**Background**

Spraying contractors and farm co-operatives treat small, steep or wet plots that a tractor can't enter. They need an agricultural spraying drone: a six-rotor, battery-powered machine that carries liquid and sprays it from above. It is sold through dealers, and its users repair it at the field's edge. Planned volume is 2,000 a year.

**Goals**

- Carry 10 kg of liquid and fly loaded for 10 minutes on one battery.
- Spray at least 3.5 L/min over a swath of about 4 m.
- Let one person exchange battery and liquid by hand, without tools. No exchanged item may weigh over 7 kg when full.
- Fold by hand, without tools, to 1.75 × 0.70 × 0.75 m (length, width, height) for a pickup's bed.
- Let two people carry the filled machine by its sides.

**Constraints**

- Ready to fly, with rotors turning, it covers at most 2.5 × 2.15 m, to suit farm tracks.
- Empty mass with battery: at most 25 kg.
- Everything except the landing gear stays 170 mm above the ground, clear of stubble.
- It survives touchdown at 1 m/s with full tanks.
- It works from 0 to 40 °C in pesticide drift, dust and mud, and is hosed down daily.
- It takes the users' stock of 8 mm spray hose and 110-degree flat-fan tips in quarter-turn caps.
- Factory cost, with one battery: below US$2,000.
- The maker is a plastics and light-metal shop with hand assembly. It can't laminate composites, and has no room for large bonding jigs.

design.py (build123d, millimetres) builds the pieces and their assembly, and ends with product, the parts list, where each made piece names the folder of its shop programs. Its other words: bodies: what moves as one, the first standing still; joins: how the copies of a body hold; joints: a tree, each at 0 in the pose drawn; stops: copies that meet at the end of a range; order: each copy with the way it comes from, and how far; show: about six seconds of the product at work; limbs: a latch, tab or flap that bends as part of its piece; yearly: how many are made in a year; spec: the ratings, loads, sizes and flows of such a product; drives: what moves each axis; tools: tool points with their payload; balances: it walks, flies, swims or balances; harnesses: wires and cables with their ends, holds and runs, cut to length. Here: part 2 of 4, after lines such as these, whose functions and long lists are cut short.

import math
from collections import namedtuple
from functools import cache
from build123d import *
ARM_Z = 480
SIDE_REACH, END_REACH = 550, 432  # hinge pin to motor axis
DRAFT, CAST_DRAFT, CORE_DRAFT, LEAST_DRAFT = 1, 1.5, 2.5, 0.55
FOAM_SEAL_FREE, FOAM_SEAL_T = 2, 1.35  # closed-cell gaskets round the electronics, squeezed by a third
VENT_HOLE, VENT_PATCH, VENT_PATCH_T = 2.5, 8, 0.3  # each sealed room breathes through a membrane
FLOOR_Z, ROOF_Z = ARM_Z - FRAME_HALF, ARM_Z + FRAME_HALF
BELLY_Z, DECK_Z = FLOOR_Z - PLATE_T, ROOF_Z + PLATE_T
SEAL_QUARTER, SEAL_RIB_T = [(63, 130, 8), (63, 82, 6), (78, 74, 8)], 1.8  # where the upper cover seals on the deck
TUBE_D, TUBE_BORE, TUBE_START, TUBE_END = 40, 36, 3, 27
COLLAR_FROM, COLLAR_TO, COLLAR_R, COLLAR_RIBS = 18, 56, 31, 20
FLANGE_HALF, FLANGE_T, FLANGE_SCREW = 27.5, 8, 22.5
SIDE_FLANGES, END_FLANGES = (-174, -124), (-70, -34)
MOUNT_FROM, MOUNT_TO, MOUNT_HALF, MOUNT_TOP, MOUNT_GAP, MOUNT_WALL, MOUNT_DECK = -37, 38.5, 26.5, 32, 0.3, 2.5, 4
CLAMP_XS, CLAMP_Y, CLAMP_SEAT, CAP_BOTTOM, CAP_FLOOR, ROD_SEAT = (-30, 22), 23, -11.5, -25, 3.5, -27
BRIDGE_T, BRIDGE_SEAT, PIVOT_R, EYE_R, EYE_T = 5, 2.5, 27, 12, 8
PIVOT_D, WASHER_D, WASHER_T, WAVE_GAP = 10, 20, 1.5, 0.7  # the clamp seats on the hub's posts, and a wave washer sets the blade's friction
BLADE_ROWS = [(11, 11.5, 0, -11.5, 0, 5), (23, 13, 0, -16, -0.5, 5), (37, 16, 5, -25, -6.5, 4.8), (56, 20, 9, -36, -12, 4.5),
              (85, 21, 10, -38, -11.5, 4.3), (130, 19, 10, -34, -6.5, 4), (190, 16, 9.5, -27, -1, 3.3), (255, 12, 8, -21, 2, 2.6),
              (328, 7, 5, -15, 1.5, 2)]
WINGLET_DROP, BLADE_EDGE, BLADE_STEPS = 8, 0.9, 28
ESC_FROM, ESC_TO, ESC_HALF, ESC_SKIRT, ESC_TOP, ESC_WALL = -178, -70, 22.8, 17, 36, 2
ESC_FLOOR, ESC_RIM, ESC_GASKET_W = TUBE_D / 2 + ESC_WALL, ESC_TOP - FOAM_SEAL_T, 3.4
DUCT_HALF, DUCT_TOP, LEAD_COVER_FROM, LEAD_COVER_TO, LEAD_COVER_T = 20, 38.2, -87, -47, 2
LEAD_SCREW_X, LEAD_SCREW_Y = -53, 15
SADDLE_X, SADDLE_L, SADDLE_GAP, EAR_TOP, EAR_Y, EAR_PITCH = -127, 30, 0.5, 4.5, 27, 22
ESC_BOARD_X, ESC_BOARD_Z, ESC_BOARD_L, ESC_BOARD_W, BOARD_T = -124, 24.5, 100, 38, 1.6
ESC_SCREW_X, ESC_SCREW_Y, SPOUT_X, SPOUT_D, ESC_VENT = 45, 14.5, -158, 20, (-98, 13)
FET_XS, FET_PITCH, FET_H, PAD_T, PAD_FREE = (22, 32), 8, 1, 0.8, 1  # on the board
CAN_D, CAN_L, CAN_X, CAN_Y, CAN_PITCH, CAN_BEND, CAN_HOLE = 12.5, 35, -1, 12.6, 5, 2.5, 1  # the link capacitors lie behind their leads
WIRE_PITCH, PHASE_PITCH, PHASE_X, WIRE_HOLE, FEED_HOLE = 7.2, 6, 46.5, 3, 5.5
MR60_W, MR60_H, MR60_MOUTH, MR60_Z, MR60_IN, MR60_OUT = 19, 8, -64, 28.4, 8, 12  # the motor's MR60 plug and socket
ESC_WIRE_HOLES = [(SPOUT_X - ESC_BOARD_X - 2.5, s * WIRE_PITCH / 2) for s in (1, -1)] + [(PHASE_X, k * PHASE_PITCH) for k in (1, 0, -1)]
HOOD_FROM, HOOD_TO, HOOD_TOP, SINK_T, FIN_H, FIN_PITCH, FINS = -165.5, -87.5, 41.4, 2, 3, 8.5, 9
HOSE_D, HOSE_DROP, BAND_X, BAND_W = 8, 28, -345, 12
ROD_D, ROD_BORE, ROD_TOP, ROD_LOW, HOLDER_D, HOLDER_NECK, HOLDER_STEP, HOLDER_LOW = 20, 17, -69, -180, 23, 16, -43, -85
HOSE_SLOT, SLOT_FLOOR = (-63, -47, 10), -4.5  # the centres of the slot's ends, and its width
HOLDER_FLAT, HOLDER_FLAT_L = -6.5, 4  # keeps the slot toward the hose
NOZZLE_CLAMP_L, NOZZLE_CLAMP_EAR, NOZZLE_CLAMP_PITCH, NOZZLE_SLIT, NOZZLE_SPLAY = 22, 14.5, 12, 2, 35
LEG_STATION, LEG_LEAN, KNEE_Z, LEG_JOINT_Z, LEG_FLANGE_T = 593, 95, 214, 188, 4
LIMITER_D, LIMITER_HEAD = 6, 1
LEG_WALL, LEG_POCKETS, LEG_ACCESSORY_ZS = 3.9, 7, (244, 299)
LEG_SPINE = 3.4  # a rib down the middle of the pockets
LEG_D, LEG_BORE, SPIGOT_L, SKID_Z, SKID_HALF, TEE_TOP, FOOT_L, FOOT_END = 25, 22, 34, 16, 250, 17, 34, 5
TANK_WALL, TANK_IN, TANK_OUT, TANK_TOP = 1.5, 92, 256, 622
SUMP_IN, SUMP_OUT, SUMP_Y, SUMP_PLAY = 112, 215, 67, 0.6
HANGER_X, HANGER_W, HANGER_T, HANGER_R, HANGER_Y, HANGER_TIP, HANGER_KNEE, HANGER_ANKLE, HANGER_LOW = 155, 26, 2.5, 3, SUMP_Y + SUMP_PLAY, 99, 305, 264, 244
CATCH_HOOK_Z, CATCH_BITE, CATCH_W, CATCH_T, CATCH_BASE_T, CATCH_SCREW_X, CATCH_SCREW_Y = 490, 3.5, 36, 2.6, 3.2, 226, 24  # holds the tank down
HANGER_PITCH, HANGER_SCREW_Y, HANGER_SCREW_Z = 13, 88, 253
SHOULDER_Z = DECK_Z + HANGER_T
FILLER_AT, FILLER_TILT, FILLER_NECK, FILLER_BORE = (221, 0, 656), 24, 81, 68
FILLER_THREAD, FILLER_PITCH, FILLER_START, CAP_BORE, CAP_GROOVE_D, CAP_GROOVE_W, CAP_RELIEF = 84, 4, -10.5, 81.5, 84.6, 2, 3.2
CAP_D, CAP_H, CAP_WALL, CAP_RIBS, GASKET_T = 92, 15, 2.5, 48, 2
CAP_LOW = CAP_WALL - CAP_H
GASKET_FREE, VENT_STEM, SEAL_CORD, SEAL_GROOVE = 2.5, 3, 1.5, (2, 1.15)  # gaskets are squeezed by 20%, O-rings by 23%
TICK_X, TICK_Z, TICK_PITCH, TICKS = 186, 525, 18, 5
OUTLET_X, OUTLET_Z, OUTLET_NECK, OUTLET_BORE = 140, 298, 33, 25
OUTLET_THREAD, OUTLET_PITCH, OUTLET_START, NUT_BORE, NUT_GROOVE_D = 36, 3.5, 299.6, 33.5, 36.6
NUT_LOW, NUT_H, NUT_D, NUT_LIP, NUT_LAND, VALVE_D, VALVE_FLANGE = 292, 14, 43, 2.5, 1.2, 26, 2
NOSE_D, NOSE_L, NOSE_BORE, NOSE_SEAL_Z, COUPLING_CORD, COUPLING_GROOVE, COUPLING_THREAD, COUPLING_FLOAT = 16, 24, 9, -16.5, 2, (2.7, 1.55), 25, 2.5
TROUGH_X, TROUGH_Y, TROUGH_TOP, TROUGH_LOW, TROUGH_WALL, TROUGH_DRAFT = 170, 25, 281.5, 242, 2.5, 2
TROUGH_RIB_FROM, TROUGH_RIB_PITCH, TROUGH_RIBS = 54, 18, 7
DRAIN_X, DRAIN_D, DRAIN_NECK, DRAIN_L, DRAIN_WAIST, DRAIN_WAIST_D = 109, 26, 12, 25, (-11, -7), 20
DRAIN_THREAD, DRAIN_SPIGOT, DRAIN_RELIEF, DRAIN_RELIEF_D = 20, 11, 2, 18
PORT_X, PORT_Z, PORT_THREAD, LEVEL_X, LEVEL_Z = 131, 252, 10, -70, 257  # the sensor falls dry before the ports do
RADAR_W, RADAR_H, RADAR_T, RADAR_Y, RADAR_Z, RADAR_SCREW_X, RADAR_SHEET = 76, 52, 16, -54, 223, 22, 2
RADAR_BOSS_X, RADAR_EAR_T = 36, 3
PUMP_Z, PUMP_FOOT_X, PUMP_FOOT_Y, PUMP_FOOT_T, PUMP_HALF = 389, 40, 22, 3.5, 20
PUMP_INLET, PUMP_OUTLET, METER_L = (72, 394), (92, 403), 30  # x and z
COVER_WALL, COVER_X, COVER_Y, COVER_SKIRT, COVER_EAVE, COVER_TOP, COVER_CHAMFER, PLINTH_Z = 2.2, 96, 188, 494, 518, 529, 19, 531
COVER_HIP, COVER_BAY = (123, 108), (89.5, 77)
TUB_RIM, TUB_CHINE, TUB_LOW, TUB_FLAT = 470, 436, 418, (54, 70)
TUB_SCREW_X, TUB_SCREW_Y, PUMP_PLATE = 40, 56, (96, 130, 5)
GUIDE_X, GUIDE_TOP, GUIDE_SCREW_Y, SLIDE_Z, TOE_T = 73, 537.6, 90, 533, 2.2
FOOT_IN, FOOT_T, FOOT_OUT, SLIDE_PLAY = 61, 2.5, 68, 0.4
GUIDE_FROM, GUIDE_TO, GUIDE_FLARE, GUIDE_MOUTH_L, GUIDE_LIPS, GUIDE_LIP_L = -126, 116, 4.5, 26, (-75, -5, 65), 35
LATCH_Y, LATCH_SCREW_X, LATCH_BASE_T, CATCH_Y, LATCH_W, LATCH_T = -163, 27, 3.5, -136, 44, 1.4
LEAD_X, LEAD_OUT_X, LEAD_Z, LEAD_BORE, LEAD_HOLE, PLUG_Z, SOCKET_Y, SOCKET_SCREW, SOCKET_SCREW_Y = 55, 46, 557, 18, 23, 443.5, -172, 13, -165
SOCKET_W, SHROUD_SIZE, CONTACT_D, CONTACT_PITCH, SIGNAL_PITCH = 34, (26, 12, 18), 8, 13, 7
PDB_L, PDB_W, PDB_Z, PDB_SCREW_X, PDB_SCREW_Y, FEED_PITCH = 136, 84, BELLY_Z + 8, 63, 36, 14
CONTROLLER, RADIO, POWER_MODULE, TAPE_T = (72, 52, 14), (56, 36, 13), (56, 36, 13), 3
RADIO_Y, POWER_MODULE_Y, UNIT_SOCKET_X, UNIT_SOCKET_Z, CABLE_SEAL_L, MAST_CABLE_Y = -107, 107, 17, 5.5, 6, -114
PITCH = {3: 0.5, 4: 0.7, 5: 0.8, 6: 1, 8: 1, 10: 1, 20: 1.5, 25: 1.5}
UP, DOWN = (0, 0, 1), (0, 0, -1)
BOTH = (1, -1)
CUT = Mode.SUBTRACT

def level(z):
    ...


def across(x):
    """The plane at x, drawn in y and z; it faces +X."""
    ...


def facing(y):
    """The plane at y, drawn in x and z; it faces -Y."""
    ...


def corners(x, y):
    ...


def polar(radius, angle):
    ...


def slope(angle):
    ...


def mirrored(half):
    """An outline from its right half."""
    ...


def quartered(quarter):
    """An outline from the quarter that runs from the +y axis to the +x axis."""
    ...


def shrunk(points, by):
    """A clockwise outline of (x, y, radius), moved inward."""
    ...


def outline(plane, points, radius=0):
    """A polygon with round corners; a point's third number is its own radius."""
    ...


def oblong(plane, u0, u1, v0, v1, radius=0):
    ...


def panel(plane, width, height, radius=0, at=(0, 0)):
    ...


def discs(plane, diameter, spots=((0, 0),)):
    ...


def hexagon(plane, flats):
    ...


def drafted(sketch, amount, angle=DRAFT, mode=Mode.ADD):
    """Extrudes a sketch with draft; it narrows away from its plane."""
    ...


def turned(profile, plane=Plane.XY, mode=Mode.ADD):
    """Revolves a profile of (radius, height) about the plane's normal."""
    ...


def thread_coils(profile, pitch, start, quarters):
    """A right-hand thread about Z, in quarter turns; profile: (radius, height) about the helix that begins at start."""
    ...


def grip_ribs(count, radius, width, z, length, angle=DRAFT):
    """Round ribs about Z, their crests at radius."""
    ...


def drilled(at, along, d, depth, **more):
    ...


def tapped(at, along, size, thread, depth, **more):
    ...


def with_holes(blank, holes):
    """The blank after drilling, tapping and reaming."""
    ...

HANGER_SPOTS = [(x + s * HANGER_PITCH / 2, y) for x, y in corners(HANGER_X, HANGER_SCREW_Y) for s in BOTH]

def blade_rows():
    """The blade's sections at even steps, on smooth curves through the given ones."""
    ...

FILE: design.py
def aerofoil(row):
    """A cambered section with blunt edges."""
    x, lead_y, lead_z, trail_y, trail_z, thick = row
    lead, trail = Vector(lead_y, lead_z), Vector(trail_y, trail_z)
    stations = ((0, 0), (0.08, 0.6), (0.3, 1), (0.65, 0.65), (1, 0))
    upper = [lead + (trail - lead) * u + Vector(0, BLADE_EDGE / 2 + 0.85 * t * (thick - BLADE_EDGE)) for u, t in stations]
    lower = [lead + (trail - lead) * u - Vector(0, BLADE_EDGE / 2 + 0.15 * t * (thick - BLADE_EDGE)) for u, t in stations]
    run = [0, 0.15, 0.38, 0.69, 1]
    return across(x) * Wire([Edge.make_spline(upper, parameters=run), Edge.make_line(upper[-1], lower[-1]), Edge.make_spline(lower, parameters=run), Edge.make_line(lower[0], upper[0])])


@cache
def make_anticlockwise_blade():
    tip, lead_y, lead_z, trail_y, trail_z, _ = BLADE_ROWS[-1]
    with BuildPart() as blade:
        for s in BOTH:
            drafted(outline(Plane.XY, [(-EYE_R, -EYE_R, 11), (15, -EYE_R, 1), (15, EYE_R, 1), (-EYE_R, EYE_R, 11)]), s * EYE_T / 2)
        for s in BOTH:  # the eye is cored from both faces
            drafted(outline(level(s * EYE_T / 2), [(-9, -9, 8.5), (12, -9, 1), (12, 9, 1), (-9, 9, 8.5)]), -s * 2.3, 3, CUT)
            drafted(discs(Plane.XY, PIVOT_D + 5.2), s * EYE_T / 2, 3)
            drafted(discs(level(s * EYE_T / 2), PIVOT_D + 0.3), -s * EYE_T / 2, LEAST_DRAFT, CUT)
        add(Solid.make_loft([aerofoil(row) for row in blade_rows()], ruled=True))
        loft([oblong(level(-WINGLET_DROP), tip - 2.2, tip - 1, trail_y + 1.5, trail_y + 4),
              oblong(Plane((0, trail_y, trail_z), x_dir=(1, 0, 0), z_dir=(0, trail_z - lead_z, lead_y - trail_y)), tip - 4, tip - 0.5, 1, lead_y - trail_y - 2)], ruled=True)
    return blade.part


def make_clockwise_blade():
    with BuildPart() as blade:
        add(mirror(make_anticlockwise_blade(), Plane.XZ, mode=Mode.PRIVATE))
    return blade.part


# ---- Speed controller ----
ESC_SPOTS = [(ESC_BOARD_X + x, y) for x, y in corners(ESC_SCREW_X, ESC_SCREW_Y)]
EAR_SPOTS = [(SADDLE_X + x, y) for x, y in corners(EAR_PITCH / 2, EAR_Y)]
LEAD_SCREW_SPOTS = [(LEAD_SCREW_X, s * LEAD_SCREW_Y) for s in BOTH]
ESC_PARTS_Z = ESC_BOARD_Z + BOARD_T
HOOD_CEILING = ESC_PARTS_Z + CAN_D + PAD_T
SINK_HOLES = [tapped((x, y, ESC_PARTS_Z), UP, 3, 7.5, 10) for x, y in ESC_SPOTS]
STRAP_HOLES = [tapped((x - SADDLE_X, y, -SADDLE_GAP), DOWN, 3, 7, 9) for x, y in EAR_SPOTS]


def tray_body():
    base = level(SADDLE_GAP)
    with BuildPart() as body:
        drafted(oblong(base, ESC_TO - 5, MOUNT_FROM - 0.5, -DUCT_HALF, DUCT_HALF, 2), DUCT_TOP - SADDLE_GAP)
        for x0, x1 in ((ESC_FROM, ESC_TO), (LEAD_COVER_TO, 0)):
            drafted(oblong(level(DUCT_TOP), x0, x1, -40, 40), ESC_RIM - DUCT_TOP, 3, CUT)
        drafted(oblong(base, ESC_FROM, ESC_TO, -ESC_HALF, ESC_HALF, 4), ESC_RIM - SADDLE_GAP)
        drafted(panel(base, SADDLE_L, 2 * EAR_Y + 8, 3, (SADDLE_X, 0)), EAR_TOP - SADDLE_GAP)
    return body.part


def boot_section(x, oversize=0):
    half = MR60_W / 2 + 2 + oversize
    return outline(across(x), mirrored([(half + 1, ESC_RIM), (half, ESC_FLOOR + 0.5 - oversize, 1.5 + oversize)]))


def make_controller_tray():
    under, floor, half = TUBE_D / 2, ESC_FLOOR, ESC_HALF - ESC_WALL - 0.5
    with BuildPart() as tray:
        add(tray_body())
        for x0, x1 in ((ESC_FROM - 5, SADDLE_X - SADDLE_L / 2), (SADDLE_X + SADDLE_L / 2, 0)):
            drafted(oblong(level(SADDLE_GAP), x0, x1, -40, 40), ESC_SKIRT - SADDLE_GAP, 3, CUT)
        for x0, x1, y in ((ESC_FROM + 2.5, ESC_TO - 2.5, half), (ESC_TO - 0.5, MOUNT_FROM - 3, DUCT_HALF - 2.5)):
            drafted(oblong(level(SADDLE_GAP), x0, x1, -y, y, 2), under - SADDLE_GAP, mode=CUT)
            drafted(oblong(level(DUCT_TOP), x0, x1, -y, y, 2), floor - DUCT_TOP, mode=CUT)
        extrude(discs(across(0), TUBE_D), ESC_FROM - 5, mode=CUT)
        extrude(boot_section(ESC_TO - 5), MOUNT_FROM - ESC_TO + 5, mode=CUT)  # seat of the socket's boot, and way for the motor's lead
        drafted(discs(level(floor), 7, ESC_SPOTS), ESC_BOARD_Z - floor)
        drafted(discs(level(floor), 5.4, LEAD_SCREW_SPOTS), DUCT_TOP - floor)
        extrude(discs(level(DUCT_TOP), 1.7, LEAD_SCREW_SPOTS), -6, mode=CUT)
        drafted(discs(level(under + 1), SPOUT_D - 0.3, [(SPOUT_X, 0)]), -6.5)  # spout that clocks the tray; it is filled with silicone round the wires
        drafted(discs(level(floor), SPOUT_D - 2.8, [(SPOUT_X, 0)]), -8, mode=CUT)
        extrude(discs(level(under), 3.4, ESC_SPOTS), 10, mode=CUT)
        extrude(discs(level(under), VENT_HOLE, [ESC_VENT]), ESC_WALL, mode=CUT)
        extrude(discs(level(under), 4, [(x, s * 14.5) for x in (ESC_TO + 6, LEAD_COVER_TO + 2) for s in BOTH]), ESC_WALL, mode=CUT)  # the duct's drains
        extrude(discs(Plane.XY, 3.4, EAR_SPOTS), EAR_TOP, mode=CUT)
    return tray.part


def hood_room():
    with BuildPart() as room:
        drafted(oblong(level(ESC_TOP), HOOD_FROM + SINK_T, ESC_BOARD_X + FET_XS[0] - 5, -ESC_BOARD_W / 2, ESC_BOARD_W / 2, 2), HOOD_CEILING - ESC_TOP, CORE_DRAFT)
    return room.part


def heat_sink_casting():
    lip_y, middle = ESC_HALF + 0.6, (HOOD_FROM + HOOD_TO) / 2
    with BuildPart() as sink:
        drafted(oblong(level(ESC_TOP), ESC_FROM + 0.6, ESC_TO - 0.6, 0.6 - ESC_HALF, ESC_HALF - 0.6, 3.4), SINK_T, 3)
        drafted(oblong(level(ESC_TOP), HOOD_FROM, HOOD_TO, -lip_y - 1, lip_y + 1, 1), HOOD_TOP - ESC_TOP, CAST_DRAFT)
        add(hood_room(), mode=CUT)
        for k in range(FINS):
            drafted(panel(level(HOOD_TOP), 5.5, 2 * lip_y + 1, 1.5, (middle + (k - FINS // 2) * FIN_PITCH, 0)), FIN_H, 10)
        for s in BOTH:
            loft([oblong(level(ESC_TOP - drop), HOOD_FROM + end, HOOD_TO - end, s * lip_y - t, s * lip_y + t) for drop, end, t in ((0, 1, 1), (9, 7, 0.6))], ruled=True)
        drafted(discs(level(ESC_TOP), 7, ESC_SPOTS), ESC_PARTS_Z - ESC_TOP, CORE_DRAFT)
        for x in FET_XS:  # bars that reach down to the transistors' metal tops
            drafted(panel(level(ESC_TOP), 7, 3 * FET_PITCH, 1, (ESC_BOARD_X + x, 0)), ESC_PARTS_Z + FET_H + PAD_T - ESC_TOP, CORE_DRAFT)
    return sink.part


def make_heat_sink():
    return with_holes(heat_sink_casting(), SINK_HOLES)


def make_gasket(outer, inner):
    """Closed-cell foam with a sticky back."""
    with BuildPart() as gasket:
        extrude(outline(Plane.XY, outer), FOAM_SEAL_FREE)
        extrude(outline(Plane.XY, inner), FOAM_SEAL_FREE, mode=CUT)
    return gasket.part


ESC_RIM_LINE = quartered([((ESC_TO - ESC_FROM) / 2 - 0.5, ESC_HALF - 0.5, 4)])
ESC_GASKET = ESC_RIM_LINE, shrunk(ESC_RIM_LINE, ESC_GASKET_W)


def make_link_capacitor():
    """It lies on the board, at z = 0; its leads are bent down at x = 0."""
    axis, leads = CAN_D / 2, [s * CAN_PITCH / 2 for s in BOTH]
    with BuildPart() as can:
        extrude(discs(across(-CAN_BEND), CAN_D, [(0, axis)]), -CAN_L)
        fillet(can.edges().filter_by(GeomType.CIRCLE), 0.8)
        extrude(discs(across(-CAN_BEND), 0.7, [(y, axis) for y in leads]), CAN_BEND)
        extrude(discs(level(axis + 0.5), 0.8, [(0, y) for y in leads]), -axis - BOARD_T - 1.5)
    return can.part


def mr60_section(x, inset=0):
    return panel(across(x), MR60_W - 2 * inset, MR60_H - 2 * inset, 2.5 - inset, (0, MR60_Z))


def make_motor_socket():
    back, pins = ESC_BOARD_X + ESC_BOARD_L / 2 + 0.3, [(ESC_BOARD_X + x, y) for x, y in ESC_WIRE_HOLES[2:]]
    with BuildPart() as socket:
        extrude(mr60_section(back), MR60_MOUTH - back)
        extrude(mr60_section(MR60_MOUTH, 1), -MR60_IN, mode=CUT)
        extrude(discs(across(back), 2.6, [(y, MR60_Z) for _, y in pins]), pins[0][0] - back)
        extrude(discs(level(ESC_BOARD_Z - 1), WIRE_HOLE - 0.2, pins), MR60_Z - ESC_BOARD_Z + 2.5)
    return socket.part


def make_motor_plug():
    """It is potted onto the motor's lead."""
    with BuildPart() as plug:
        extrude(mr60_section(MR60_MOUTH), MR60_OUT)
        extrude(mr60_section(MR60_MOUTH, 1), 0.3 - MR60_IN)
    return plug.part


BOOT_FROM, BOOT_TO, BOOT_GRIP = ESC_TO - 3.5, MR60_MOUTH + 5, 0.3


def make_socket_boot():
    """It is squeezed into the tray's notch, and grips socket and plug across their joint."""
    with BuildPart() as boot:
        extrude(boot_section(BOOT_FROM, BOOT_GRIP), BOOT_TO - BOOT_FROM)
        extrude(mr60_section(BOOT_FROM, BOOT_GRIP), BOOT_TO - BOOT_FROM, mode=CUT)
    return boot.part


def make_block(length, width, height, radius=0):
    with BuildPart() as block:
        extrude(panel(Plane.XY, length, width, radius), height)
    return block.part


def bare_board(length, width, spots, wire_hole, wire_spots):
    with BuildPart() as board:
        extrude(panel(Plane.XY, length, width, 3), BOARD_T)
        with Locations(*spots):
            Hole(1.6)
        with Locations(*wire_spots):
            Hole(wire_hole / 2)
    return board.part


def make_controller_board():
    with BuildPart() as board:
        add(bare_board(ESC_BOARD_L, ESC_BOARD_W, corners(ESC_SCREW_X, ESC_SCREW_Y), WIRE_HOLE, ESC_WIRE_HOLES))
        with Locations(*[(CAN_X, s * CAN_Y + t * CAN_PITCH / 2) for s in BOTH for t in BOTH]):
            Hole(CAN_HOLE / 2)
    return board.part


def make_distribution_board():
    return bare_board(PDB_L, PDB_W, corners(PDB_SCREW_X, PDB_SCREW_Y), FEED_HOLE, [(s * FEED_PITCH / 2, 0) for s in BOTH])


def make_lead_cover():
    with BuildPart() as cover:
        extrude(oblong(Plane.XY, LEAD_COVER_FROM, LEAD_COVER_TO, 0.5 - DUCT_HALF, DUCT_HALF - 0.5, 2), LEAD_COVER_T)
        with Locations(*LEAD_SCREW_SPOTS):
            Hole(1.2)
    return cover.part


def make_disc(diameter, height):
    with BuildPart() as disc:
        extrude(discs(Plane.XY, diameter), height)
    return disc.part


def strap_section():
    with BuildSketch(across(-SADDLE_L / 2)) as section:
        Circle(TUBE_D / 2 + 2)
        with Locations((0, -SADDLE_GAP - 2.5)):
            RectangleRounded(2 * EAR_Y + 5.8, 5, 1)
        with Locations((0, -HOSE_DROP + 1.5)):
            RectangleRounded(HOSE_D + 4, HOSE_D + 7, 4)
        with Locations((0, -HOSE_DROP + 2.8), (0, -HOSE_DROP - 1.2)):
            RectangleRounded(HOSE_D + 6, 2, 0.8)
        with Locations((0, -HOSE_DROP)):
            Circle(HOSE_D / 2 + 0.1, mode=CUT)
        Circle(TUBE_D / 2, mode=CUT)
        with Locations((0, 20 - SADDLE_GAP)):
            Rectangle(80, 40, mode=CUT)
    return section.sketch


def make_controller_strap():
    with BuildPart() as strap:
        extrude(strap_section(), SADDLE_L)
    return with_holes(strap.part, STRAP_HOLES)


def make_hose_band():
    with BuildPart() as band:
        with BuildSketch():
            Circle(TUBE_D / 2 + 2.5)
            with Locations((0, -HOSE_DROP + 1)):
                RectangleRounded(HOSE_D + 7, HOSE_D + 8, 3)
            RectangleRounded(TUBE_D + 9, 9, 1.5)  # the buckles
            with Locations((0, -HOSE_DROP)):
                Circle(HOSE_D / 2, mode=CUT)
            Circle(TUBE_D / 2 - 0.45, mode=CUT)
        extrude(amount=BAND_W)
    return band.part


# ---- Drop nozzle ----
HOLDER_TAP = tapped((0, 0, ROD_SEAT), DOWN, 6, 12, 22)
NOZZLE_CLAMP_HOLES = [hole for s in BOTH for hole in (
    drilled((-NOZZLE_CLAMP_EAR, -4.5, s * NOZZLE_CLAMP_PITCH / 2), (0, 1, 0), 3.4, 5),
    tapped((-NOZZLE_CLAMP_EAR, 5.5, s * NOZZLE_CLAMP_PITCH / 2), (0, -1, 0), 3, 6, 8))]


def make_rod_holder():
    neck, body, socket = HOLDER_NECK / 2, HOLDER_D / 2, ROD_D / 2 + 0.05
    with BuildPart() as holder:
        turned([(0, ROD_SEAT), (neck - 0.5, ROD_SEAT), (neck, ROD_SEAT - 0.5), (neck, HOLDER_STEP + 2), (body, HOLDER_STEP - 1.5), (body, HOLDER_LOW), (socket, HOLDER_LOW),
                (socket, ROD_TOP), (ROD_BORE / 2, ROD_TOP), (ROD_BORE / 2, HOLDER_STEP - 0.3 * ROD_BORE), (0, HOLDER_STEP)])
        with BuildSketch(across(SLOT_FLOOR)):
            with Locations((0, (HOSE_SLOT[0] + HOSE_SLOT[1]) / 2)):
                SlotCenterToCenter(HOSE_SLOT[1] - HOSE_SLOT[0], HOSE_SLOT[2], rotation=90)
        extrude(amount=-HOLDER_D, mode=CUT)
        extrude(panel(across(HOLDER_FLAT), HOLDER_D, 2 * HOLDER_FLAT_L, at=(0, ROD_SEAT)), -HOLDER_D, mode=CUT)
    return with_holes(holder.part, [HOLDER_TAP])


def nozzle_clamp_section():
    with BuildSketch(level(-NOZZLE_CLAMP_L / 2)) as section:
        Circle(ROD_D / 2 + 2.2)
        with Locations((-NOZZLE_CLAMP_EAR + 1, 0.5)):
            RectangleRounded(10, 10, 1.5)
        Circle(ROD_D / 2, mode=CUT)
    return section.sketch


def make_nozzle_clamp():
    with BuildPart() as clamp:
        extrude(nozzle_clamp_section(), NOZZLE_CLAMP_L)
        extrude(panel(Plane.XY, 14, NOZZLE_SLIT, at=(-NOZZLE_CLAMP_EAR, 0)), NOZZLE_CLAMP_L, both=True, mode=CUT)
    return with_holes(clamp.part, NOZZLE_CLAMP_HOLES)


def make_nozzle_body():
    """Bought: push-in socket for the hose, diaphragm check valve toward +X, and the bayonet for a quarter-turn cap."""
    with BuildPart() as body:
        turned([(0, 10), (7, 10), (7, 0), (ROD_D / 2, 0), (ROD_D / 2, -11.5), (8, -13), (8, -36), (9, -37), (9, -50), (0, -50)])
        extrude(panel(level(-45), 4, 21), 3)
        valve = Plane((0, 0, -24), z_dir=(1, 0, 0))
        turned([(0, -10), (7, -10), (9, -7), (9, 10), (12, 13), (12, 25), (8.5, 26), (8.5, 35), (7, 36), (0, 36)], valve)
        extrude(discs(valve.offset(14), 4, [polar(12, 45 * k + 22.5) for k in range(8)]), 10)
        extrude(discs(level(10), 4), -60, mode=CUT)
    return body.part


def make_twin_nozzle():
    """Bought: a quarter-turn fork with two caps and 110 degree flat-fan tips."""
    with BuildPart() as fork:
        turned([(9, -39), (12, -39), (12, -52), (8, -59), (8, -67), (0, -67), (0, -50), (9, -50)])
        for s in BOTH:
            extrude(outline(facing(0), [(s * 10, -39), (s * 15, -40), (s * 15, -52), (s * 9, -57)]), 2, both=True)
            branch = Plane((0, 0, -61), x_dir=(1, 0, 0), z_dir=(0, *polar(1, s * NOZZLE_SPLAY - 90)))
            turned([(0, 0), (6.5, 0), (6.5, 15), (11, 16.5), (11, 29), (9, 32), (5, 32), (4.5, 37), (0, 38)], branch)
            extrude(panel(branch.offset(17), 29, 4, 1), 11)
            extrude(discs(branch, 1.5), 38, mode=CUT)
            extrude(panel(branch.offset(36), 12, 1), 3, mode=CUT)
        extrude(discs(level(-50), 4), -13, mode=CUT)
        extrude(panel(level(-45), 4, 21), 3, mode=CUT)
    return fork.part


# ---- Landing gear: the upper leg's origin is on the floor under its tube, +X along the arm ----
LEG_FLANGE_SPOTS = [(x + LEG_STATION - SIDE_REACH, s * FLANGE_SCREW) for x in SIDE_FLANGES for s in BOTH]
LEG_HOLES = [drilled((x, y, BELLY_Z), DOWN, LIMITER_D, LEG_FLANGE_T + 3) for x, y in LEG_FLANGE_SPOTS]


def leg_section(x, z, length, width, radius, inner_radius=None):
    lean = length / 2 - width / 2 * slope(CAST_DRAFT)
    return outline(level(z), [(x + u, v, r if u > 0 or not r else inner_radius or r) for u, v, r in mirrored([(lean, width / 2, radius), (length / 2, 0, 0), (lean, -width / 2, radius)])])


def leg_at(z):
    """The leg's middle, length and width at a height above the knee."""
    share = (z - KNEE_Z - 8) / (BELLY_Z - KNEE_Z - 8)
    return -3 - (LEG_LEAN - 3) * share, 28 + 16 * share, 26 + 9.5 * share


@cache
def leg_pockets():
    """Ribbed pockets in the leg's inner face"""
    low, high = KNEE_Z + 2, BELLY_Z - LEG_FLANGE_T + 1
    pitch = (high - low) / LEG_POCKETS
    with BuildPart() as pockets:
        for k in range(LEG_POCKETS):
            z0, z1 = low + k * pitch, low + (k + 1) * pitch - 1.8
            x, length, width = leg_at(z1)
            spine, top, foot = LEG_SPINE / 2, width / 2 - LEG_WALL, leg_at(z0)[2] / 2 - LEG_WALL
            pocket = [(spine, z1 - 1), (spine + 1, z1), (top - 1, z1), (top, z1 - 1), (foot, z0 + 1), (foot - 1, z0), (spine + 1, z0), (spine, z0 + 1)]
            drafted(outline(across(x - length / 2 - 1), pocket), 62, LEAST_DRAFT)
        loft([outline(level(z), [(x - 60, -half), (front - bevel, -half), (front, bevel - half), (front, half - bevel), (front - bevel, half), (x - 60, half)])
              for z, bevel in ((low - 1, 6.8), (high + 1, 3)) for x, length, width in [leg_at(z)] for front, half in [(x + length / 2 - LEG_WALL, width / 2 - LEG_WALL + 1)]],
             ruled=True, mode=Mode.INTERSECT)
        mirror(about=Plane.XZ)
    return pockets.part


@cache
def upper_leg_moulding():
    xs = [x for x, _ in LEG_FLANGE_SPOTS]
    tip, spigot, under = LEG_JOINT_Z - SPIGOT_L, LEG_BORE / 2 - 0.08, BELLY_Z - LEG_FLANGE_T
    with BuildPart() as leg:
        extrude(outline(level(BELLY_Z), [(min(xs) - 6.5, 0, 0), (min(xs) - 6, 28), (max(xs) + 12, 28), (max(xs) + 12.5, 0, 0), (max(xs) + 12, -28), (min(xs) - 6, -28)], 5), -LEG_FLANGE_T - 1)
        extrude(outline(across(0), [(y, under + (abs(y) - FLANGE_SCREW) * slope(LEAST_DRAFT)) for y in (-40, 0, 40)] + [(0, under - 20)]), -200, mode=CUT)
        loft([leg_section(0, LEG_JOINT_Z, 25.6, 25.6, 12.2), leg_section(0, KNEE_Z - 8, 26, 25.8, 12), leg_section(-0.7, KNEE_Z, 27, 25.9, 11.5, 10.5),
              *[leg_section(x, z, length, width, r, 4.3) for z, r in ((KNEE_Z + 8, 11), (BELLY_Z - 1, 6)) for x, length, width in [leg_at(z)]]], ruled=True)
        turned([(0, tip), (spigot - 1, tip), (spigot, tip + 1.5), (spigot, LEG_JOINT_Z), (0, LEG_JOINT_Z)])
        turned([(0, tip), (8.9, tip), (8.3, KNEE_Z - 2), (7.3, KNEE_Z - 1), (0, KNEE_Z - 1)], mode=CUT)
        add(leg_pockets(), mode=CUT)
    return leg.part


def leg_holes(hand):
    """The flange's holes, and two for accessories in the side that faces the tank."""
    return LEG_HOLES + [drilled((x, hand * width / 2, z), (0, -hand, 0), 4.2, LEG_WALL + 3) for z in LEG_ACCESSORY_ZS for x, _, width in [leg_at(z)]]


def make_upper_leg(hand):
    return with_holes(upper_leg_moulding(), leg_holes(hand))


def make_skid_tee():
    tip, spigot, bore = TEE_TOP + SPIGOT_L, LEG_BORE / 2 - 0.08, LEG_D / 2 + 0.1
    with BuildPart() as tee:
        turned([(0, -19), (14.2, -19), (15, -17), (15, 17), (14.2, 19), (0, 19)], facing(0))
        turned([(0, 0), (12.8, 0), (12.8, TEE_TOP), (spigot, TEE_TOP), (spigot, tip - 1.5), (spigot - 1, tip), (0, tip)])
        turned([(0, -19), (bore + 0.2, -19), (bore, 0), (bore + 0.2, 19), (0, 19)], facing(0), CUT)
        turned([(0, 14.5), (8, 14.5), (8.6, tip), (0, tip)], mode=CUT)
    return tee.part


def make_skid_foot():
    with BuildPart() as foot:
        turned([(0, 0), (SKID_Z - 2.5, 0), (SKID_Z, 2.5), (SKID_Z, 8), (SKID_Z - 1, 10), (SKID_Z - 1, 12), (SKID_Z, 14),
                (SKID_Z, 20), (SKID_Z - 1, 22), (SKID_Z - 1, 24), (SKID_Z, 26), (SKID_Z, FOOT_L - 2), (SKID_Z - 1.5, FOOT_L),
                (LEG_D / 2 - 0.3, FOOT_L), (LEG_D / 2 - 0.3, FOOT_END), (0, FOOT_END)])
    return foot.part


# ---- Tanks: drawn as the right one stands ----
FILLER = Plane(FILLER_AT, x_dir=(0, 1, 0), z_dir=(slope(FILLER_TILT), 0, 1))


@cache
def tank_body(i=0):
    """The tank's outside, or with an inset i its inside."""
    def waist(x):
        return 74 - 8 * (x - TANK_IN) / (TANK_OUT - TANK_IN) - i

    def plan(z, half):
        return outline(level(z), [*half, *[(x, -y, r) for x, y, r in reversed(half)]])

    def section(x):
        return outline(across(x), mirrored([(waist(x) + 0.3, TANK_TOP - i, 7 - i), (waist(x) + 0.3, 610 - i, 3 + i), (100.3 - i, 610 - i, 7 - i), (100.3 - i, SHOULDER_Z + i, 4 - i)]))

    with BuildPart() as sump:
        loft([plan(z + 0.4 * i, [(SUMP_IN + j, SUMP_Y - j, 12 - j), (SUMP_OUT - j, SUMP_Y - j, 12 - j)]) for z, j in ((300, i), (SHOULDER_Z - 2, i), (SHOULDER_Z + 1.3, i - 3.3))], ruled=True)
        extrude(outline(facing(0), [(100, 290), (100, 308 + i), (168, 308 + i, 30 - i), (230, 326 + i), (230, 290)]), 90, both=True, mode=CUT)
        fillet([e for e in sump.edges() if e.bounding_box().max.Z < 330 and (abs(e.center().Y) > 1 or not 115 < e.center().X < 210)], 8 - i)
        floor, sill = SUMP_OUT - CATCH_BITE - 2 - i, CATCH_HOOK_Z - 1.5 - i  # the catch's groove
        extrude(outline(facing(0), [(SUMP_OUT + 1, sill + 1), (floor, sill, 1.5 + i), (floor, CATCH_HOOK_Z + 3 + i / 4, 1.5 + i), (SUMP_OUT + 1, CATCH_HOOK_Z + 13 + 2 * i)]), 90, both=True, mode=CUT)
    with BuildPart() as handle:
        extrude(outline(facing(0), [(TANK_IN + 1 + i, 600, 0), (TANK_IN + 2 + i, 656 - i, 14 - i), (196, 662 - i, 0), (196, 600, 0)]), 18 - i, both=True)
        extrude(outline(facing(0), [(118 - i, 616.5 - 0.4 * i, 0), (110 - i, 624.5 - 0.4 * i, 5 + i), (110 - i, 640 + i, 5 + i), (156 + i / 6, 643.5 + i, 9 + i), (200, 625 + i, 0),
                                    (200, 590, 0), (144.5 - i, 590, 0)]), 25, both=True, mode=CUT)
        fillet([e for e in handle.edges() if abs(e.center().Y) > 1 and e.center().Z > 601 and e.center().X < 195], 4.5 - i)
        extrude(discs(FILLER.offset(-13.5 - i), CAP_D + 3 + 2 * i), 30, mode=CUT)
    with BuildPart() as ledges:  # rounds the ends of the two ledges
        extrude(plan(490, [(125.7 + i, 103 - i, 10 - i), (212 - i / 6, 102 - i, 9 - i), (TANK_OUT + 0.6 - i, 84.2 - 0.7 * i, 12 - i)]), 120.3 - i)
        fillet(ledges.edges().group_by(Axis.Z)[-1], 5 - i)
        extrude(plan(490, [(x, waist(x) + 5.9, 0) for x in (TANK_IN - 5, TANK_OUT + 5)]), 150)
    with BuildPart() as tank:
        band = [(175 + i / 4, 99 - i, 0), (177 + i / 4, 100 - i, 0), (211 - i / 4, 100 - i, 0), (213 - i / 4, 99 - i, 0)]  # carries the scale
        extrude(plan(500, [(TANK_IN + i, waist(TANK_IN + i), 12 - i), (126 + i, waist(126 + i), 4 + i), (126 + i, 99 - i, 9 - i), *band, (217 - i / 6, 99 - i, 8 - i),
                           (TANK_OUT - i, 84 - 0.7 * i, 12 - i)]), 130)
        loft([section(TANK_IN - 5), section(TANK_OUT + 5)], ruled=True, mode=Mode.INTERSECT)
        extrude(outline(facing(0), [(TANK_IN - 0.3 + i, SHOULDER_Z - 0.3 + i, 4 - i), (TANK_OUT + 0.3 - i, SHOULDER_Z - 0.3 + i, 4 - i), (TANK_OUT + 0.3 - i, TANK_TOP + 0.3 - i, 8 - i),
                                    (TANK_IN - 0.3 + i, TANK_TOP + 0.3 - i, 8 - i)]), 110, both=True, mode=Mode.INTERSECT)
        add(ledges.part, mode=Mode.INTERSECT)
        add(sump.part)
        add(handle.part)
        neck = FILLER_NECK / 2 - i
        turned([(0, -i), (neck, -i, 3 - i), (neck, -24), (0, -24)], FILLER)
        loft([discs(FILLER.offset(-14 - i), 2 * neck + 1), discs(Plane((203, 0, 612), x_dir=FILLER.x_dir), 105 - 2 * i)], ruled=True)
        turned([(0, OUTLET_Z + i), (OUTLET_NECK / 2 - i, OUTLET_Z + i), (OUTLET_NECK / 2 - i, 306.1 + 0.4 * i), (OUTLET_NECK / 2 + 5 - i, 311.1 + 0.4 * i),
                (0, 311.1 + 0.4 * i)], Plane((OUTLET_X, 0, 0)))
        for s in BOTH:  # each tick is one litre in the pair of tanks
            with Locations(*[(TICK_X, s * (100 - i), TICK_Z + k * TICK_PITCH) for k in range(TICKS)]):
                Box(8 + i, 0.8, 1.2 + i, mode=CUT)
    return tank.part


def blown_thread(neck, crest, pitch, start):
    root = neck / 2 - 0.5
    return thread_coils([(root, -1), (crest / 2, -0.55), (crest / 2, 0.55), (root, 1)], pitch, start, 6)


def square_groove(bore, outside, pitch, start, quarters):
    profile = [(r, s * CAP_GROOVE_W / 2) for r, s in ((bore / 2 - 1, -1), (outside / 2, -1), (outside / 2, 1), (bore / 2 - 1, 1))]
    return thread_coils(profile, pitch, start, quarters)


def tank_skin():
    with BuildPart() as skin:
        add(tank_body())
        add([FILLER.location * coil for coil in blown_thread(FILLER_NECK, FILLER_THREAD, FILLER_PITCH, FILLER_START)])
        add([Pos(OUTLET_X, 0, 0) * coil for coil in blown_thread(OUTLET_NECK, OUTLET_THREAD, OUTLET_PITCH, OUTLET_START)])
    return skin.part


def make_tank():
    with BuildPart() as tank:
        add(tank_skin())
        add(tank_body(TANK_WALL), mode=CUT)
        extrude(discs(FILLER, FILLER_BORE), 5, both=True, mode=CUT)
        extrude(discs(level(OUTLET_Z), OUTLET_BORE, [(OUTLET_X, 0)]), 5, both=True, mode=CUT)
    return tank.part


def filler_cap_moulding():
    """z = 0 is the face that presses the gasket."""
    with BuildPart() as cap:
        turned([(0, CAP_LOW), (CAP_D / 2 - 1, CAP_LOW), (CAP_D / 2 - 1.3, CAP_WALL, 2), (0, CAP_WALL)])
        grip_ribs(CAP_RIBS, CAP_D / 2, 3, CAP_LOW, CAP_H - 3, 2)
        drafted(discs(level(CAP_LOW), CAP_BORE - 0.2), -CAP_LOW, LEAST_DRAFT, CUT)
        extrude(discs(Plane.XY, VENT_STEM), CAP_WALL, mode=CUT)  # seat and air holes of the vent
        extrude(discs(Plane.XY, 2.5, [(s * 4.5, 0) for s in BOTH]), CAP_WALL, mode=CUT)
    return cap.part


def make_filler_cap():
    with BuildPart() as cap:
        add(filler_cap_moulding())
        extrude(discs(Plane.XY, CAP_BORE), CAP_LOW, mode=CUT)
        extrude(discs(level(-GASKET_T), CAP_GROOVE_D + 0.2), -CAP_RELIEF, mode=CUT)
        for coil in square_groove(CAP_BORE, CAP_GROOVE_D, FILLER_PITCH, FILLER_START - GASKET_T - FILLER_PITCH, 12):
            add(coil, mode=CUT)
    return cap.part


def union_nut_moulding():
    with BuildPart() as nut:
        drafted(discs(level(NUT_H), NUT_D - 2), -NUT_H)
        grip_ribs(8, NUT_D / 2 + 1, 4, NUT_H, 1 - NUT_H, 2)
        drafted(discs(level(NUT_H), NUT_BORE - 0.2), NUT_LIP - NUT_H, LEAST_DRAFT, CUT)
        Hole(VALVE_D / 2 + 0.3)
    return nut.part


def make_union_nut():
    with BuildPart() as nut:
        add(union_nut_moulding())
        extrude(discs(level(NUT_LIP), NUT_BORE), NUT_H, mode=CUT)
        extrude(discs(level(NUT_LIP + NUT_LAND), NUT_GROOVE_D + 0.2), CAP_RELIEF, mode=CUT)
        for coil in square_groove(NUT_BORE, NUT_GROOVE_D, OUTLET_PITCH, OUTLET_START - NUT_LOW - OUTLET_PITCH, 13)[1:]:
            add(coil, mode=CUT)
    return nut.part

def make_tank_valve():
    """Bought; its poppet shuts as the tank is lifted. z = 0 is the flange's underside, on which the nut pulls."""
    bore, nose, flange, (width, depth) = NOSE_BORE / 2, NOSE_D / 2 - 0.05, OUTLET_NECK / 2, COUPLING_GROOVE
    with BuildPart() as valve:
        turned([(bore, -NOSE_L), (nose - 1.5, -NOSE_L), (nose, 3 - NOSE_L), (nose, -NUT_LIP), (VALVE_D / 2, -NUT_LIP), (VALVE_D / 2, 0), (flange, 0), (flange, VALVE_FLANGE), (bore, VALVE_FLANGE)])
        turned([(NOSE_D / 2 + r, NOSE_SEAL_Z + z) for r, z in corners(depth, width / 2)], mode=CUT)
    return valve.part


def make_tank_socket():
    """Bought; its poppet keeps the other tank from draining. z = 0 is its seat on the lid."""
    bore, seat, shank, top, (width, depth) = NOSE_BORE / 2, NOSE_D / 2, COUPLING_THREAD / 2, NUT_LOW - COUPLING_FLOAT - TROUGH_TOP - TROUGH_WALL, COUPLING_GROOVE
    with BuildPart() as socket:
        turned([(bore, -22), (11, -22), (11, -9), (shank, -9), (shank, depth), (shank + width, depth), (shank + width, 0), (NUT_D / 2, 0), (NUT_D / 2 - 0.5, top), (seat + 4, top),
                (seat + 0.7, 2), (seat, 0), (seat, -18), (bore, -18)])
        for s in BOTH:
            extrude(oblong(Plane.XY, -20, 20, s * 19, s * 30), top, mode=CUT)
    return socket.part


CATCH_FACE, CATCH_ROOT = SUMP_OUT + SUMP_PLAY, FLOOR_Z + CATCH_BASE_T
CATCH_HOLES = [drilled((CATCH_SCREW_X, s * CATCH_SCREW_Y, CATCH_ROOT), DOWN, 3.4, CATCH_BASE_T + 2) for s in BOTH]


def tank_catch_moulding():
    """Its foot guides the tank and its hook springs into the groove; a finger on the tab between the plates frees it"""
    hook, back, z = SUMP_OUT - CATCH_BITE, CATCH_FACE + CATCH_T, CATCH_HOOK_Z
    with BuildPart() as catch:
        tongue = outline(facing(0), [(CATCH_FACE, FLOOR_Z + 1), (back + 4, FLOOR_Z + 1), (back + 4, CATCH_ROOT - 0.3), (back, CATCH_ROOT - 0.3, 2.5), (back, z + 6, 1.5), (238, z - 9, 4),
                                     (254, z - 9, 1), (254, z - 6, 1), (239, z - 6, 2), (back, z + 10, 1), (CATCH_FACE + 1, z + 10, 1), (hook, z + 1.5), (hook, z - 0.6), (CATCH_FACE, z)])
        foot = oblong(facing(0), CATCH_FACE + 0.3, CATCH_SCREW_X + 5, FLOOR_Z - 1, CATCH_ROOT + CATCH_SCREW_Y * slope(LEAST_DRAFT))
        for s in BOTH:
            drafted(tongue, s * CATCH_W / 2, LEAST_DRAFT)
            drafted(foot, s * (CATCH_SCREW_Y + 5), LEAST_DRAFT)
        split(bisect_by=level(FLOOR_Z))
    return catch.part


def make_tank_catch():
    return with_holes(tank_catch_moulding(), CATCH_HOLES)


def make_strainer():
    with BuildPart() as strainer:
        rim, collar = OUTLET_NECK / 2, OUTLET_BORE / 2 + 0.15
        turned([(9.5, 0), (rim, 0), (rim, 1.8), (collar, 1.8), (collar, 3), (10.2, 3), (8, 26), (0, 26), (0, 25.2), (7.3, 25.2)])
        with PolarLocations(0, 4, angular_range=180), Locations((0, 0, 13)):
            Box(24, 3.5, 19, mode=CUT)
    return strainer.part


def trough_side(z):
    return TROUGH_Y - (TROUGH_TOP - z) * slope(TROUGH_DRAFT)


def on_trough_side(x, z, s, out=0):
    return Plane((x, s * trough_side(z), z), z_dir=(0, s, -slope(TROUGH_DRAFT))).offset(out)


HANGER_SEATS = [on_trough_side(x, HANGER_SCREW_Z, 1 if y > 0 else -1) for x, y in HANGER_SPOTS]
PORT_SEATS = [on_trough_side(s * PORT_X, PORT_Z, s) for s in BOTH]
LEVEL_SEAT = on_trough_side(LEVEL_X, LEVEL_Z, 1)
RADAR_BOSSES = [(s * RADAR_BOSS_X, 0) for s in BOTH]
TROUGH_HOLES = ([drilled(seat.origin, -seat.z_dir, 2.2, 8.5) for seat in HANGER_SEATS]
                + [tapped(seat.origin, -seat.z_dir, PORT_THREAD, 8, 13, pitch=1) for seat in [*PORT_SEATS, LEVEL_SEAT]]
                + [tapped((DRAIN_X, 0, TROUGH_LOW - DRAIN_NECK), UP, DRAIN_THREAD, 18, 24, pitch=PITCH[DRAIN_THREAD])])


def cross_member_moulding():
    """The sump that joins both tanks."""
    floor, top = TROUGH_LOW + TROUGH_WALL, level(TROUGH_TOP)
    with BuildPart() as trough:
        drafted(panel(top, 2 * TROUGH_X, 2 * TROUGH_Y, 4), TROUGH_LOW - TROUGH_TOP, TROUGH_DRAFT)
        fillet(trough.edges().group_by(Axis.Z)[0], 2)
        for x in [s * RADAR_SCREW_X + t * 3 for s in BOTH for t in BOTH]:
            drafted(panel(top, 2.4, 2 * TROUGH_Y - 0.4, at=(x, 0)), TROUGH_LOW + 0.3 - TROUGH_TOP, LEAST_DRAFT)
        for x in [s * (TROUGH_RIB_FROM + k * TROUGH_RIB_PITCH) for s in BOTH for k in range(TROUGH_RIBS)]:
            drafted(panel(level(TROUGH_LOW + 2), 3, 2 * trough_side(TROUGH_LOW) - 0.2, at=(x, 0)), -4, 8)
        drafted(panel(top, 2 * (TROUGH_X - TROUGH_WALL), 2 * (TROUGH_Y - TROUGH_WALL), 2), floor - TROUGH_TOP, TROUGH_DRAFT, CUT)
        for x, y in HANGER_SPOTS:  # blind pads for the screws
            drafted(panel(level(floor), 6.1, 9, 1.5, (x, math.copysign(18.3, y))), 12.5)
        for seat in [*PORT_SEATS, LEVEL_SEAT]:
            drafted(panel(level(floor), 17, 4.6, 1, (seat.origin.X, math.copysign(21, seat.origin.Y))), seat.origin.Z + 9.5 - floor)
        drafted(discs(level(floor), 7, RADAR_BOSSES), 9)
        extrude(discs(level(TROUGH_LOW), 2.7, RADAR_BOSSES), 9, mode=CUT)
        drafted(discs(level(TROUGH_LOW), DRAIN_D, [(DRAIN_X, 0)]), -DRAIN_NECK, LEAST_DRAFT)
        drafted(discs(level(floor), DRAIN_THREAD - 2, [(DRAIN_X, 0)]), -20, mode=CUT)
    return trough.part


def make_cross_member():
    return with_holes(cross_member_moulding(), TROUGH_HOLES)


OUTLET_SPOTS = [(s * OUTLET_X, 0) for s in BOTH]
LID_HOLES = [tapped((x, y, TROUGH_WALL), DOWN, COUPLING_THREAD, 12, 20, pitch=PITCH[COUPLING_THREAD]) for x, y in OUTLET_SPOTS]


def lid_moulding():
    with BuildPart() as lid:
        drafted(panel(Plane.XY, 2 * TROUGH_X + 4, 2 * TROUGH_Y + 5, 6), TROUGH_WALL)
        drafted(panel(Plane.XY, 2 * (TROUGH_X - TROUGH_WALL) - 0.4, 2 * (TROUGH_Y - TROUGH_WALL) - 0.4, 2), -2.5, 3)  # tongue that locates the weld
        drafted(panel(level(-2.5), 2 * (TROUGH_X - TROUGH_WALL) - 3.6, 2 * (TROUGH_Y - TROUGH_WALL) - 3.6, 1), 2.5, 3, CUT)
        drafted(discs(Plane.XY, COUPLING_THREAD + 6, OUTLET_SPOTS), -6)  # bosses for the tanks' sockets
        for z in (TROUGH_WALL, -6):
            drafted(discs(level(z), COUPLING_THREAD - 2, OUTLET_SPOTS), -z, mode=CUT)
    return lid.part


def make_cross_member_lid():
    return with_holes(lid_moulding(), LID_HOLES)


def drain_cap_moulding():
    """A sediment cup; z = 0 is the shoulder for its gasket."""
    with BuildPart() as cap:
        turned([(0, -DRAIN_L), (11, -DRAIN_L, 2), (11.5, -2.5), (14, -2.5), (14, 0), (DRAIN_THREAD / 2 + 0.4, 0), (DRAIN_THREAD / 2 + 0.2, DRAIN_SPIGOT), (7, DRAIN_SPIGOT),
                (6.6, 2.5 - DRAIN_L), (0, 2.5 - DRAIN_L)])
        grip_ribs(8, 13.8, 4, -2, 4 - DRAIN_L)
    return cap.part


def make_drain_cap():
    crest, relief = DRAIN_THREAD / 2, DRAIN_RELIEF_D / 2
    with BuildPart() as cap:
        add(drain_cap_moulding())
        turned([(relief, 0), (15, 0), (15, DRAIN_SPIGOT), (crest - 1, DRAIN_SPIGOT), (crest, DRAIN_SPIGOT - 1), (crest, DRAIN_RELIEF), (relief, DRAIN_RELIEF)], mode=CUT)
        turned([(DRAIN_WAIST_D / 2, DRAIN_WAIST[0]), (15, DRAIN_WAIST[0]), (15, DRAIN_WAIST[1]), (DRAIN_WAIST_D / 2, DRAIN_WAIST[1])], mode=CUT)
    return cap.part


def sheet_section(plane, path, thickness, radius):
    """A bent strip: path is one face, and the sheet lies to its left."""
    ways = [(Vector(b) - Vector(a)).normalized() for a, b in zip(path, path[1:])]
    lefts = [Vector(-w.Y, w.X) for w in ways]
    near, far = [path[0]], [tuple(Vector(path[0]) + lefts[0] * thickness)[:2]]
    for corner, a, b in zip(path[1:], lefts, lefts[1:]):
        turns_left = a.cross(b).Z > 0
        near.append((*corner, radius + thickness * turns_left))
        far.append((*tuple(Vector(corner) + (a + b) * (thickness / (1 + a.dot(b))))[:2], radius + thickness * (not turns_left)))
    return outline(plane, [*near, path[-1], tuple(Vector(path[-1]) + lefts[-1] * thickness)[:2], *reversed(far)])


HANGER_PATH = [(HANGER_TIP, SHOULDER_Z), (HANGER_Y, SHOULDER_Z), (HANGER_Y, HANGER_KNEE), (trough_side(HANGER_ANKLE), HANGER_ANKLE), (trough_side(HANGER_LOW), HANGER_LOW)]
HANGER_HOLES = [hole for s in BOTH for seat in [on_trough_side(s * HANGER_PITCH / 2, HANGER_SCREW_Z, 1, HANGER_T)] for hole in (
    drilled((s * HANGER_PITCH / 2, HANGER_SCREW_Y, SHOULDER_Z), DOWN, 3.4, 5, countersink=6.7), drilled(seat.origin, -seat.z_dir, 3.4, 5))]


def make_hanger():
    with BuildPart() as hanger:
        extrude(sheet_section(across(0), HANGER_PATH, HANGER_T, HANGER_R), HANGER_W / 2, both=True)
    return with_holes(hanger.part, HANGER_HOLES)


RADAR_BRACKET_PATH = [(12, TROUGH_LOW), (RADAR_Y, TROUGH_LOW), (RADAR_Y, RADAR_Z - 10)]
RADAR_BRACKET_W, RADAR_WINGS = 60, (2 * RADAR_BOSS_X + 14, 24)


def make_radar_bracket():
    with BuildPart() as bracket:
        extrude(sheet_section(across(0), RADAR_BRACKET_PATH, RADAR_SHEET, RADAR_SHEET), RADAR_BRACKET_W / 2, both=True)
        extrude(panel(level(TROUGH_LOW), *RADAR_WINGS), -RADAR_SHEET)
        extrude(discs(level(TROUGH_LOW), 4, RADAR_BOSSES), -RADAR_SHEET, mode=CUT)
        extrude(discs(facing(RADAR_Y), 3.4, [(s * RADAR_SCREW_X, RADAR_Z) for s in BOTH]), -RADAR_SHEET, mode=CUT)
    return bracket.part


def make_obstacle_radar():
    back = facing(0)
    with BuildPart() as radar:
        extrude(panel(back, RADAR_W, RADAR_H, 4), RADAR_T)
        chamfer(radar.edges().group_by(Axis.Y)[0], 1.5)
        ears = corners(RADAR_W / 2 - 12, RADAR_H / 2 + 0.5) + corners(RADAR_W / 2, RADAR_H / 2 - 9)
        extrude(discs(back, 8, ears), RADAR_T - 5)
        extrude(discs(back, 4.5, ears), RADAR_T - 3)
        extrude(discs(back, 3, [(s * RADAR_SCREW_X, 0) for s in BOTH]), 8, mode=CUT)
    return radar.part


def make_height_radar():
    with BuildPart() as radar:
        extrude(panel(Plane.XY, 58, 62, 5, (0, 12)), -28)
        chamfer(radar.edges().group_by(Axis.Z)[0], 2)
        extrude(discs(level(-8), 8, [(x, y + 12) for x, y in corners(27, 29)]), -23)
        extrude(panel(Plane.XY, RADAR_WINGS[0], 14, 4), -RADAR_EAR_T)
        extrude(discs(Plane.XY, 4, RADAR_BOSSES), -RADAR_EAR_T, mode=CUT)
    return radar.part


def seal_groove():
    inner, (width, depth) = PORT_THREAD / 2, SEAL_GROOVE
    turned([(inner, 0), (inner + width, 0), (inner + width, depth), (inner, depth)], mode=CUT)


def make_level_switch():
    with BuildPart() as switch:
        turned([(0, -22), (4, -18), (4, -8), (PORT_THREAD / 2, -8), (PORT_THREAD / 2, 0), (0, 0)])
        extrude(hexagon(Plane.XY, 16), 7)
        seal_groove()
    return switch.part


def make_hose_fitting():
    with BuildPart() as fitting:
        turned([(0, -6), (PORT_THREAD / 2, -6), (PORT_THREAD / 2, 0), (6.5, 0), (6.5, 14), (0, 14)])
        extrude(hexagon(Plane.XY, 16), 6)
        seal_groove()
        Hole(3)
    return fitting.part


PUMP_PLATE_Z = TUB_LOW - PUMP_PLATE[2]
PUMP_PLATE_HOLES = ([tapped((x, y, 0), UP, 3, 6.5, 8.5) for x, y in corners(PUMP_FOOT_X, PUMP_FOOT_Y)]
                    + [drilled((x, y, 0), UP, 3.4, 7) for x, y in corners(TUB_SCREW_X, TUB_SCREW_Y)])


def make_pump():
    """Bought; drawn as the right one hangs: motor, eccentric case, diaphragm head, an inlet and twin outlets."""
    shaft = Plane((0, 0, PUMP_Z), x_dir=(0, 1, 0), z_dir=(1, 0, 0))
    with BuildPart() as pump:
        turned([(0, 27), (13, 27), (15, 29), (15, 58), (18, 60), (18, 64), (0, 64)], shaft)
        extrude(panel(shaft.offset(64), 2 * PUMP_HALF, 44, 5, (0, 2)), 17)
        extrude(panel(shaft.offset(81), 2 * PUMP_HALF - 4, 40, 5, (0, 2)), 3)
        extrude(panel(shaft.offset(84), 2 * PUMP_HALF, 44, 5, (0, 2)), 16)
        extrude(discs(shaft.offset(100), 6, [(y, z + 2) for y, z in corners(14, 16)]), 2.5)
        extrude(panel(level(PUMP_PLATE_Z), 16, 2 * PUMP_FOOT_Y + 10, 3, (PUMP_FOOT_X, 0)), -PUMP_FOOT_T)
        extrude(panel(level(PUMP_PLATE_Z), 16, 20, at=(PUMP_FOOT_X, 0)), PUMP_Z - PUMP_PLATE_Z)
        extrude(discs(facing(0), 13, [PUMP_OUTLET]), PUMP_HALF + 8, both=True)
        extrude(discs(facing(0), 6, [PUMP_OUTLET]), PUMP_HALF + 8, both=True, mode=CUT)
        extrude(discs(facing(PUMP_HALF), PORT_THREAD, [PUMP_INLET]), 9, mode=CUT)
        extrude(discs(level(PUMP_PLATE_Z), 3.4, [(PUMP_FOOT_X, s * PUMP_FOOT_Y) for s in BOTH]), -PUMP_FOOT_T, mode=CUT)
    return pump.part


def make_flow_meter():
    with BuildPart() as meter:
        turned([(3, -7), (PORT_THREAD / 2, -7), (PORT_THREAD / 2, 0), (10, 0), (11, 1), (11, 20), (7, 22), (7, METER_L), (3, METER_L)])
        seal_groove()
    return meter.part


def pump_plate_blank():
    with BuildPart() as plate:
        extrude(panel(Plane.XY, *PUMP_PLATE[:2], 6), PUMP_PLATE[2])
        extrude(panel(Plane.XY, 64, 98, 6), PUMP_PLATE[2], mode=CUT)  # clears the cover's drains
    return plate.part


def make_pump_plate():
    return with_holes(pump_plate_blank(), PUMP_PLATE_HOLES)


# ---- Covers ----
SEAL_LINE = quartered(SEAL_QUARTER)
DECK_GASKET = shrunk(SEAL_LINE, -3), shrunk(SEAL_LINE, 3)
UNIT_Z, CABLE_SEAL_X = DECK_Z + TAPE_T + UNIT_SOCKET_Z, SEAL_QUARTER[0][0]
HIP_LIPS = [[(sx * x, sy * y) for x, y in ((118, 104), (123, 104), (127.5, 110), (116.5, 140.5), (108, 140.5))] for sx, sy in corners(1, 1)]


def cable_seal_section(x, squeeze=0):
    return outline(across(x), [(RADIO_Y + y, *rest) for y, *rest in mirrored([(5 - squeeze / 3, UNIT_Z + 5.5 - squeeze, 3), (8 - squeeze / 3, DECK_Z + FOAM_SEAL_T)])])


def make_cable_seal():
    """Takes the mast's cables under the cover's sealing rib"""
    with BuildPart() as seal:
        extrude(cable_seal_section(0), CABLE_SEAL_L / 2, both=True)
        extrude(discs(across(0), 5.4, [(RADIO_Y, UNIT_Z)]), CABLE_SEAL_L / 2, both=True, mode=CUT)
    return seal.part


def upper_cover_body(inset=0):
    def plan(z, shrink, radius):
        run, rise = COVER_HIP[0] - COVER_X, COVER_Y - COVER_HIP[1]
        side = shrink * math.hypot(run, rise) / rise
        return outline(level(z), quartered([(COVER_X + shrink * run / rise - side, COVER_Y - shrink), (COVER_HIP[0] - shrink, COVER_HIP[1] - (side - shrink) * rise / run)]), radius)

    i = inset
    with BuildPart() as body:
        loft([plan(COVER_SKIRT, i - 0.6, 10 - i), plan(COVER_EAVE - i * 0.6, i, 9.4 - i), plan(COVER_TOP - i, COVER_CHAMFER + i * 0.3, 6)], ruled=True)
        drafted(panel(level(COVER_TOP - i - 1), 164 - 2 * i, 256 - 2 * i, 8 - i), PLINTH_Z - COVER_TOP + 1, 15)
        for s in BOTH:
            drafted(oblong(level(PLINTH_Z + 1), s * (COVER_BAY[0] - 0.6 - i), s * 160, -COVER_BAY[1] - 0.6 - i, COVER_BAY[1] + 0.6 + i, 12 + i), -45, mode=CUT)
    return body.part


def sealing_rib():
    tip = DECK_Z + FOAM_SEAL_T
    with BuildPart() as rib:
        drafted(outline(level(tip), shrunk(SEAL_LINE, -SEAL_RIB_T / 2)), COVER_TOP - 0.1 - tip, -LEAST_DRAFT)
        drafted(outline(level(tip), shrunk(SEAL_LINE, SEAL_RIB_T / 2)), COVER_TOP - tip, LEAST_DRAFT, CUT)
        extrude(cable_seal_section(CABLE_SEAL_X, 0.9), CABLE_SEAL_L / 2, both=True, mode=CUT)
    return rib.part


def make_upper_cover():
    posts, latch = corners(GUIDE_X, GUIDE_SCREW_Y), [(s * LATCH_SCREW_X, LATCH_Y) for s in BOTH]
    with BuildPart() as cover:
        add(upper_cover_body())
        for lip in HIP_LIPS:
            extrude(outline(level(DECK_Z), lip), COVER_WALL, dir=UP)
        for x in (-FOOT_IN - 3, FOOT_IN + 3):  # ramps that lift the battery's feet onto the guides
            extrude(outline(across(x), [(GUIDE_FROM - 16, COVER_TOP), (GUIDE_FROM - 0.5, PLINTH_Z + 1.2), (GUIDE_FROM - 0.3, COVER_TOP)]), 10, both=True)
        add(upper_cover_body(COVER_WALL), mode=CUT)
        extrude(outline(across(0), mirrored([(141, DECK_Z), (150, COVER_SKIRT - 1)])), 140, both=True, mode=CUT)  # the sides stand on the deck
        extrude(outline(across(100), [(MAST_CABLE_Y + y, *rest) for y, *rest in mirrored([(4.5, DECK_Z + 8, 3), (5.5, DECK_Z - 1)])]), 40, mode=CUT)  # the mast's cables
        extrude(discs(facing(0), 2 * COLLAR_R + 2, [(0, ARM_Z)]), 200, both=True, mode=CUT)
        add(sealing_rib())
        drafted(discs(level(PLINTH_Z - 1), 8.5, posts), DECK_Z - PLINTH_Z + 1)
        drafted(discs(level(DECK_Z), 3.9, posts), 25, LEAST_DRAFT, CUT)
        drafted(discs(level(COVER_TOP - 1), 6.4, latch), -8)
        extrude(discs(level(COVER_TOP), 2.3, latch), -7.2, mode=CUT)
    return cover.part


def lower_cover_body(inset=0):
    i = inset
    with BuildPart() as body:
        loft([panel(level(z), 2 * x, 2 * y, r) for z, x, y, r in (
            (TUB_RIM, COVER_X - i, COVER_Y + 0.6 - i, 10 - i), (TUB_CHINE + i * 0.8, COVER_X - 1 - i, COVER_Y - 0.4 - i, 10 - i), (TUB_LOW + i, TUB_FLAT[0], TUB_FLAT[1], 8))], ruled=True)
    return body.part


def socket_window():
    with BuildPart() as window:
        drafted(panel(level(TUB_LOW), SOCKET_W + 1.6, 40, 2, (LEAD_X, SOCKET_Y - 12)), BELLY_Z - 1 - TUB_LOW)
    return window.part
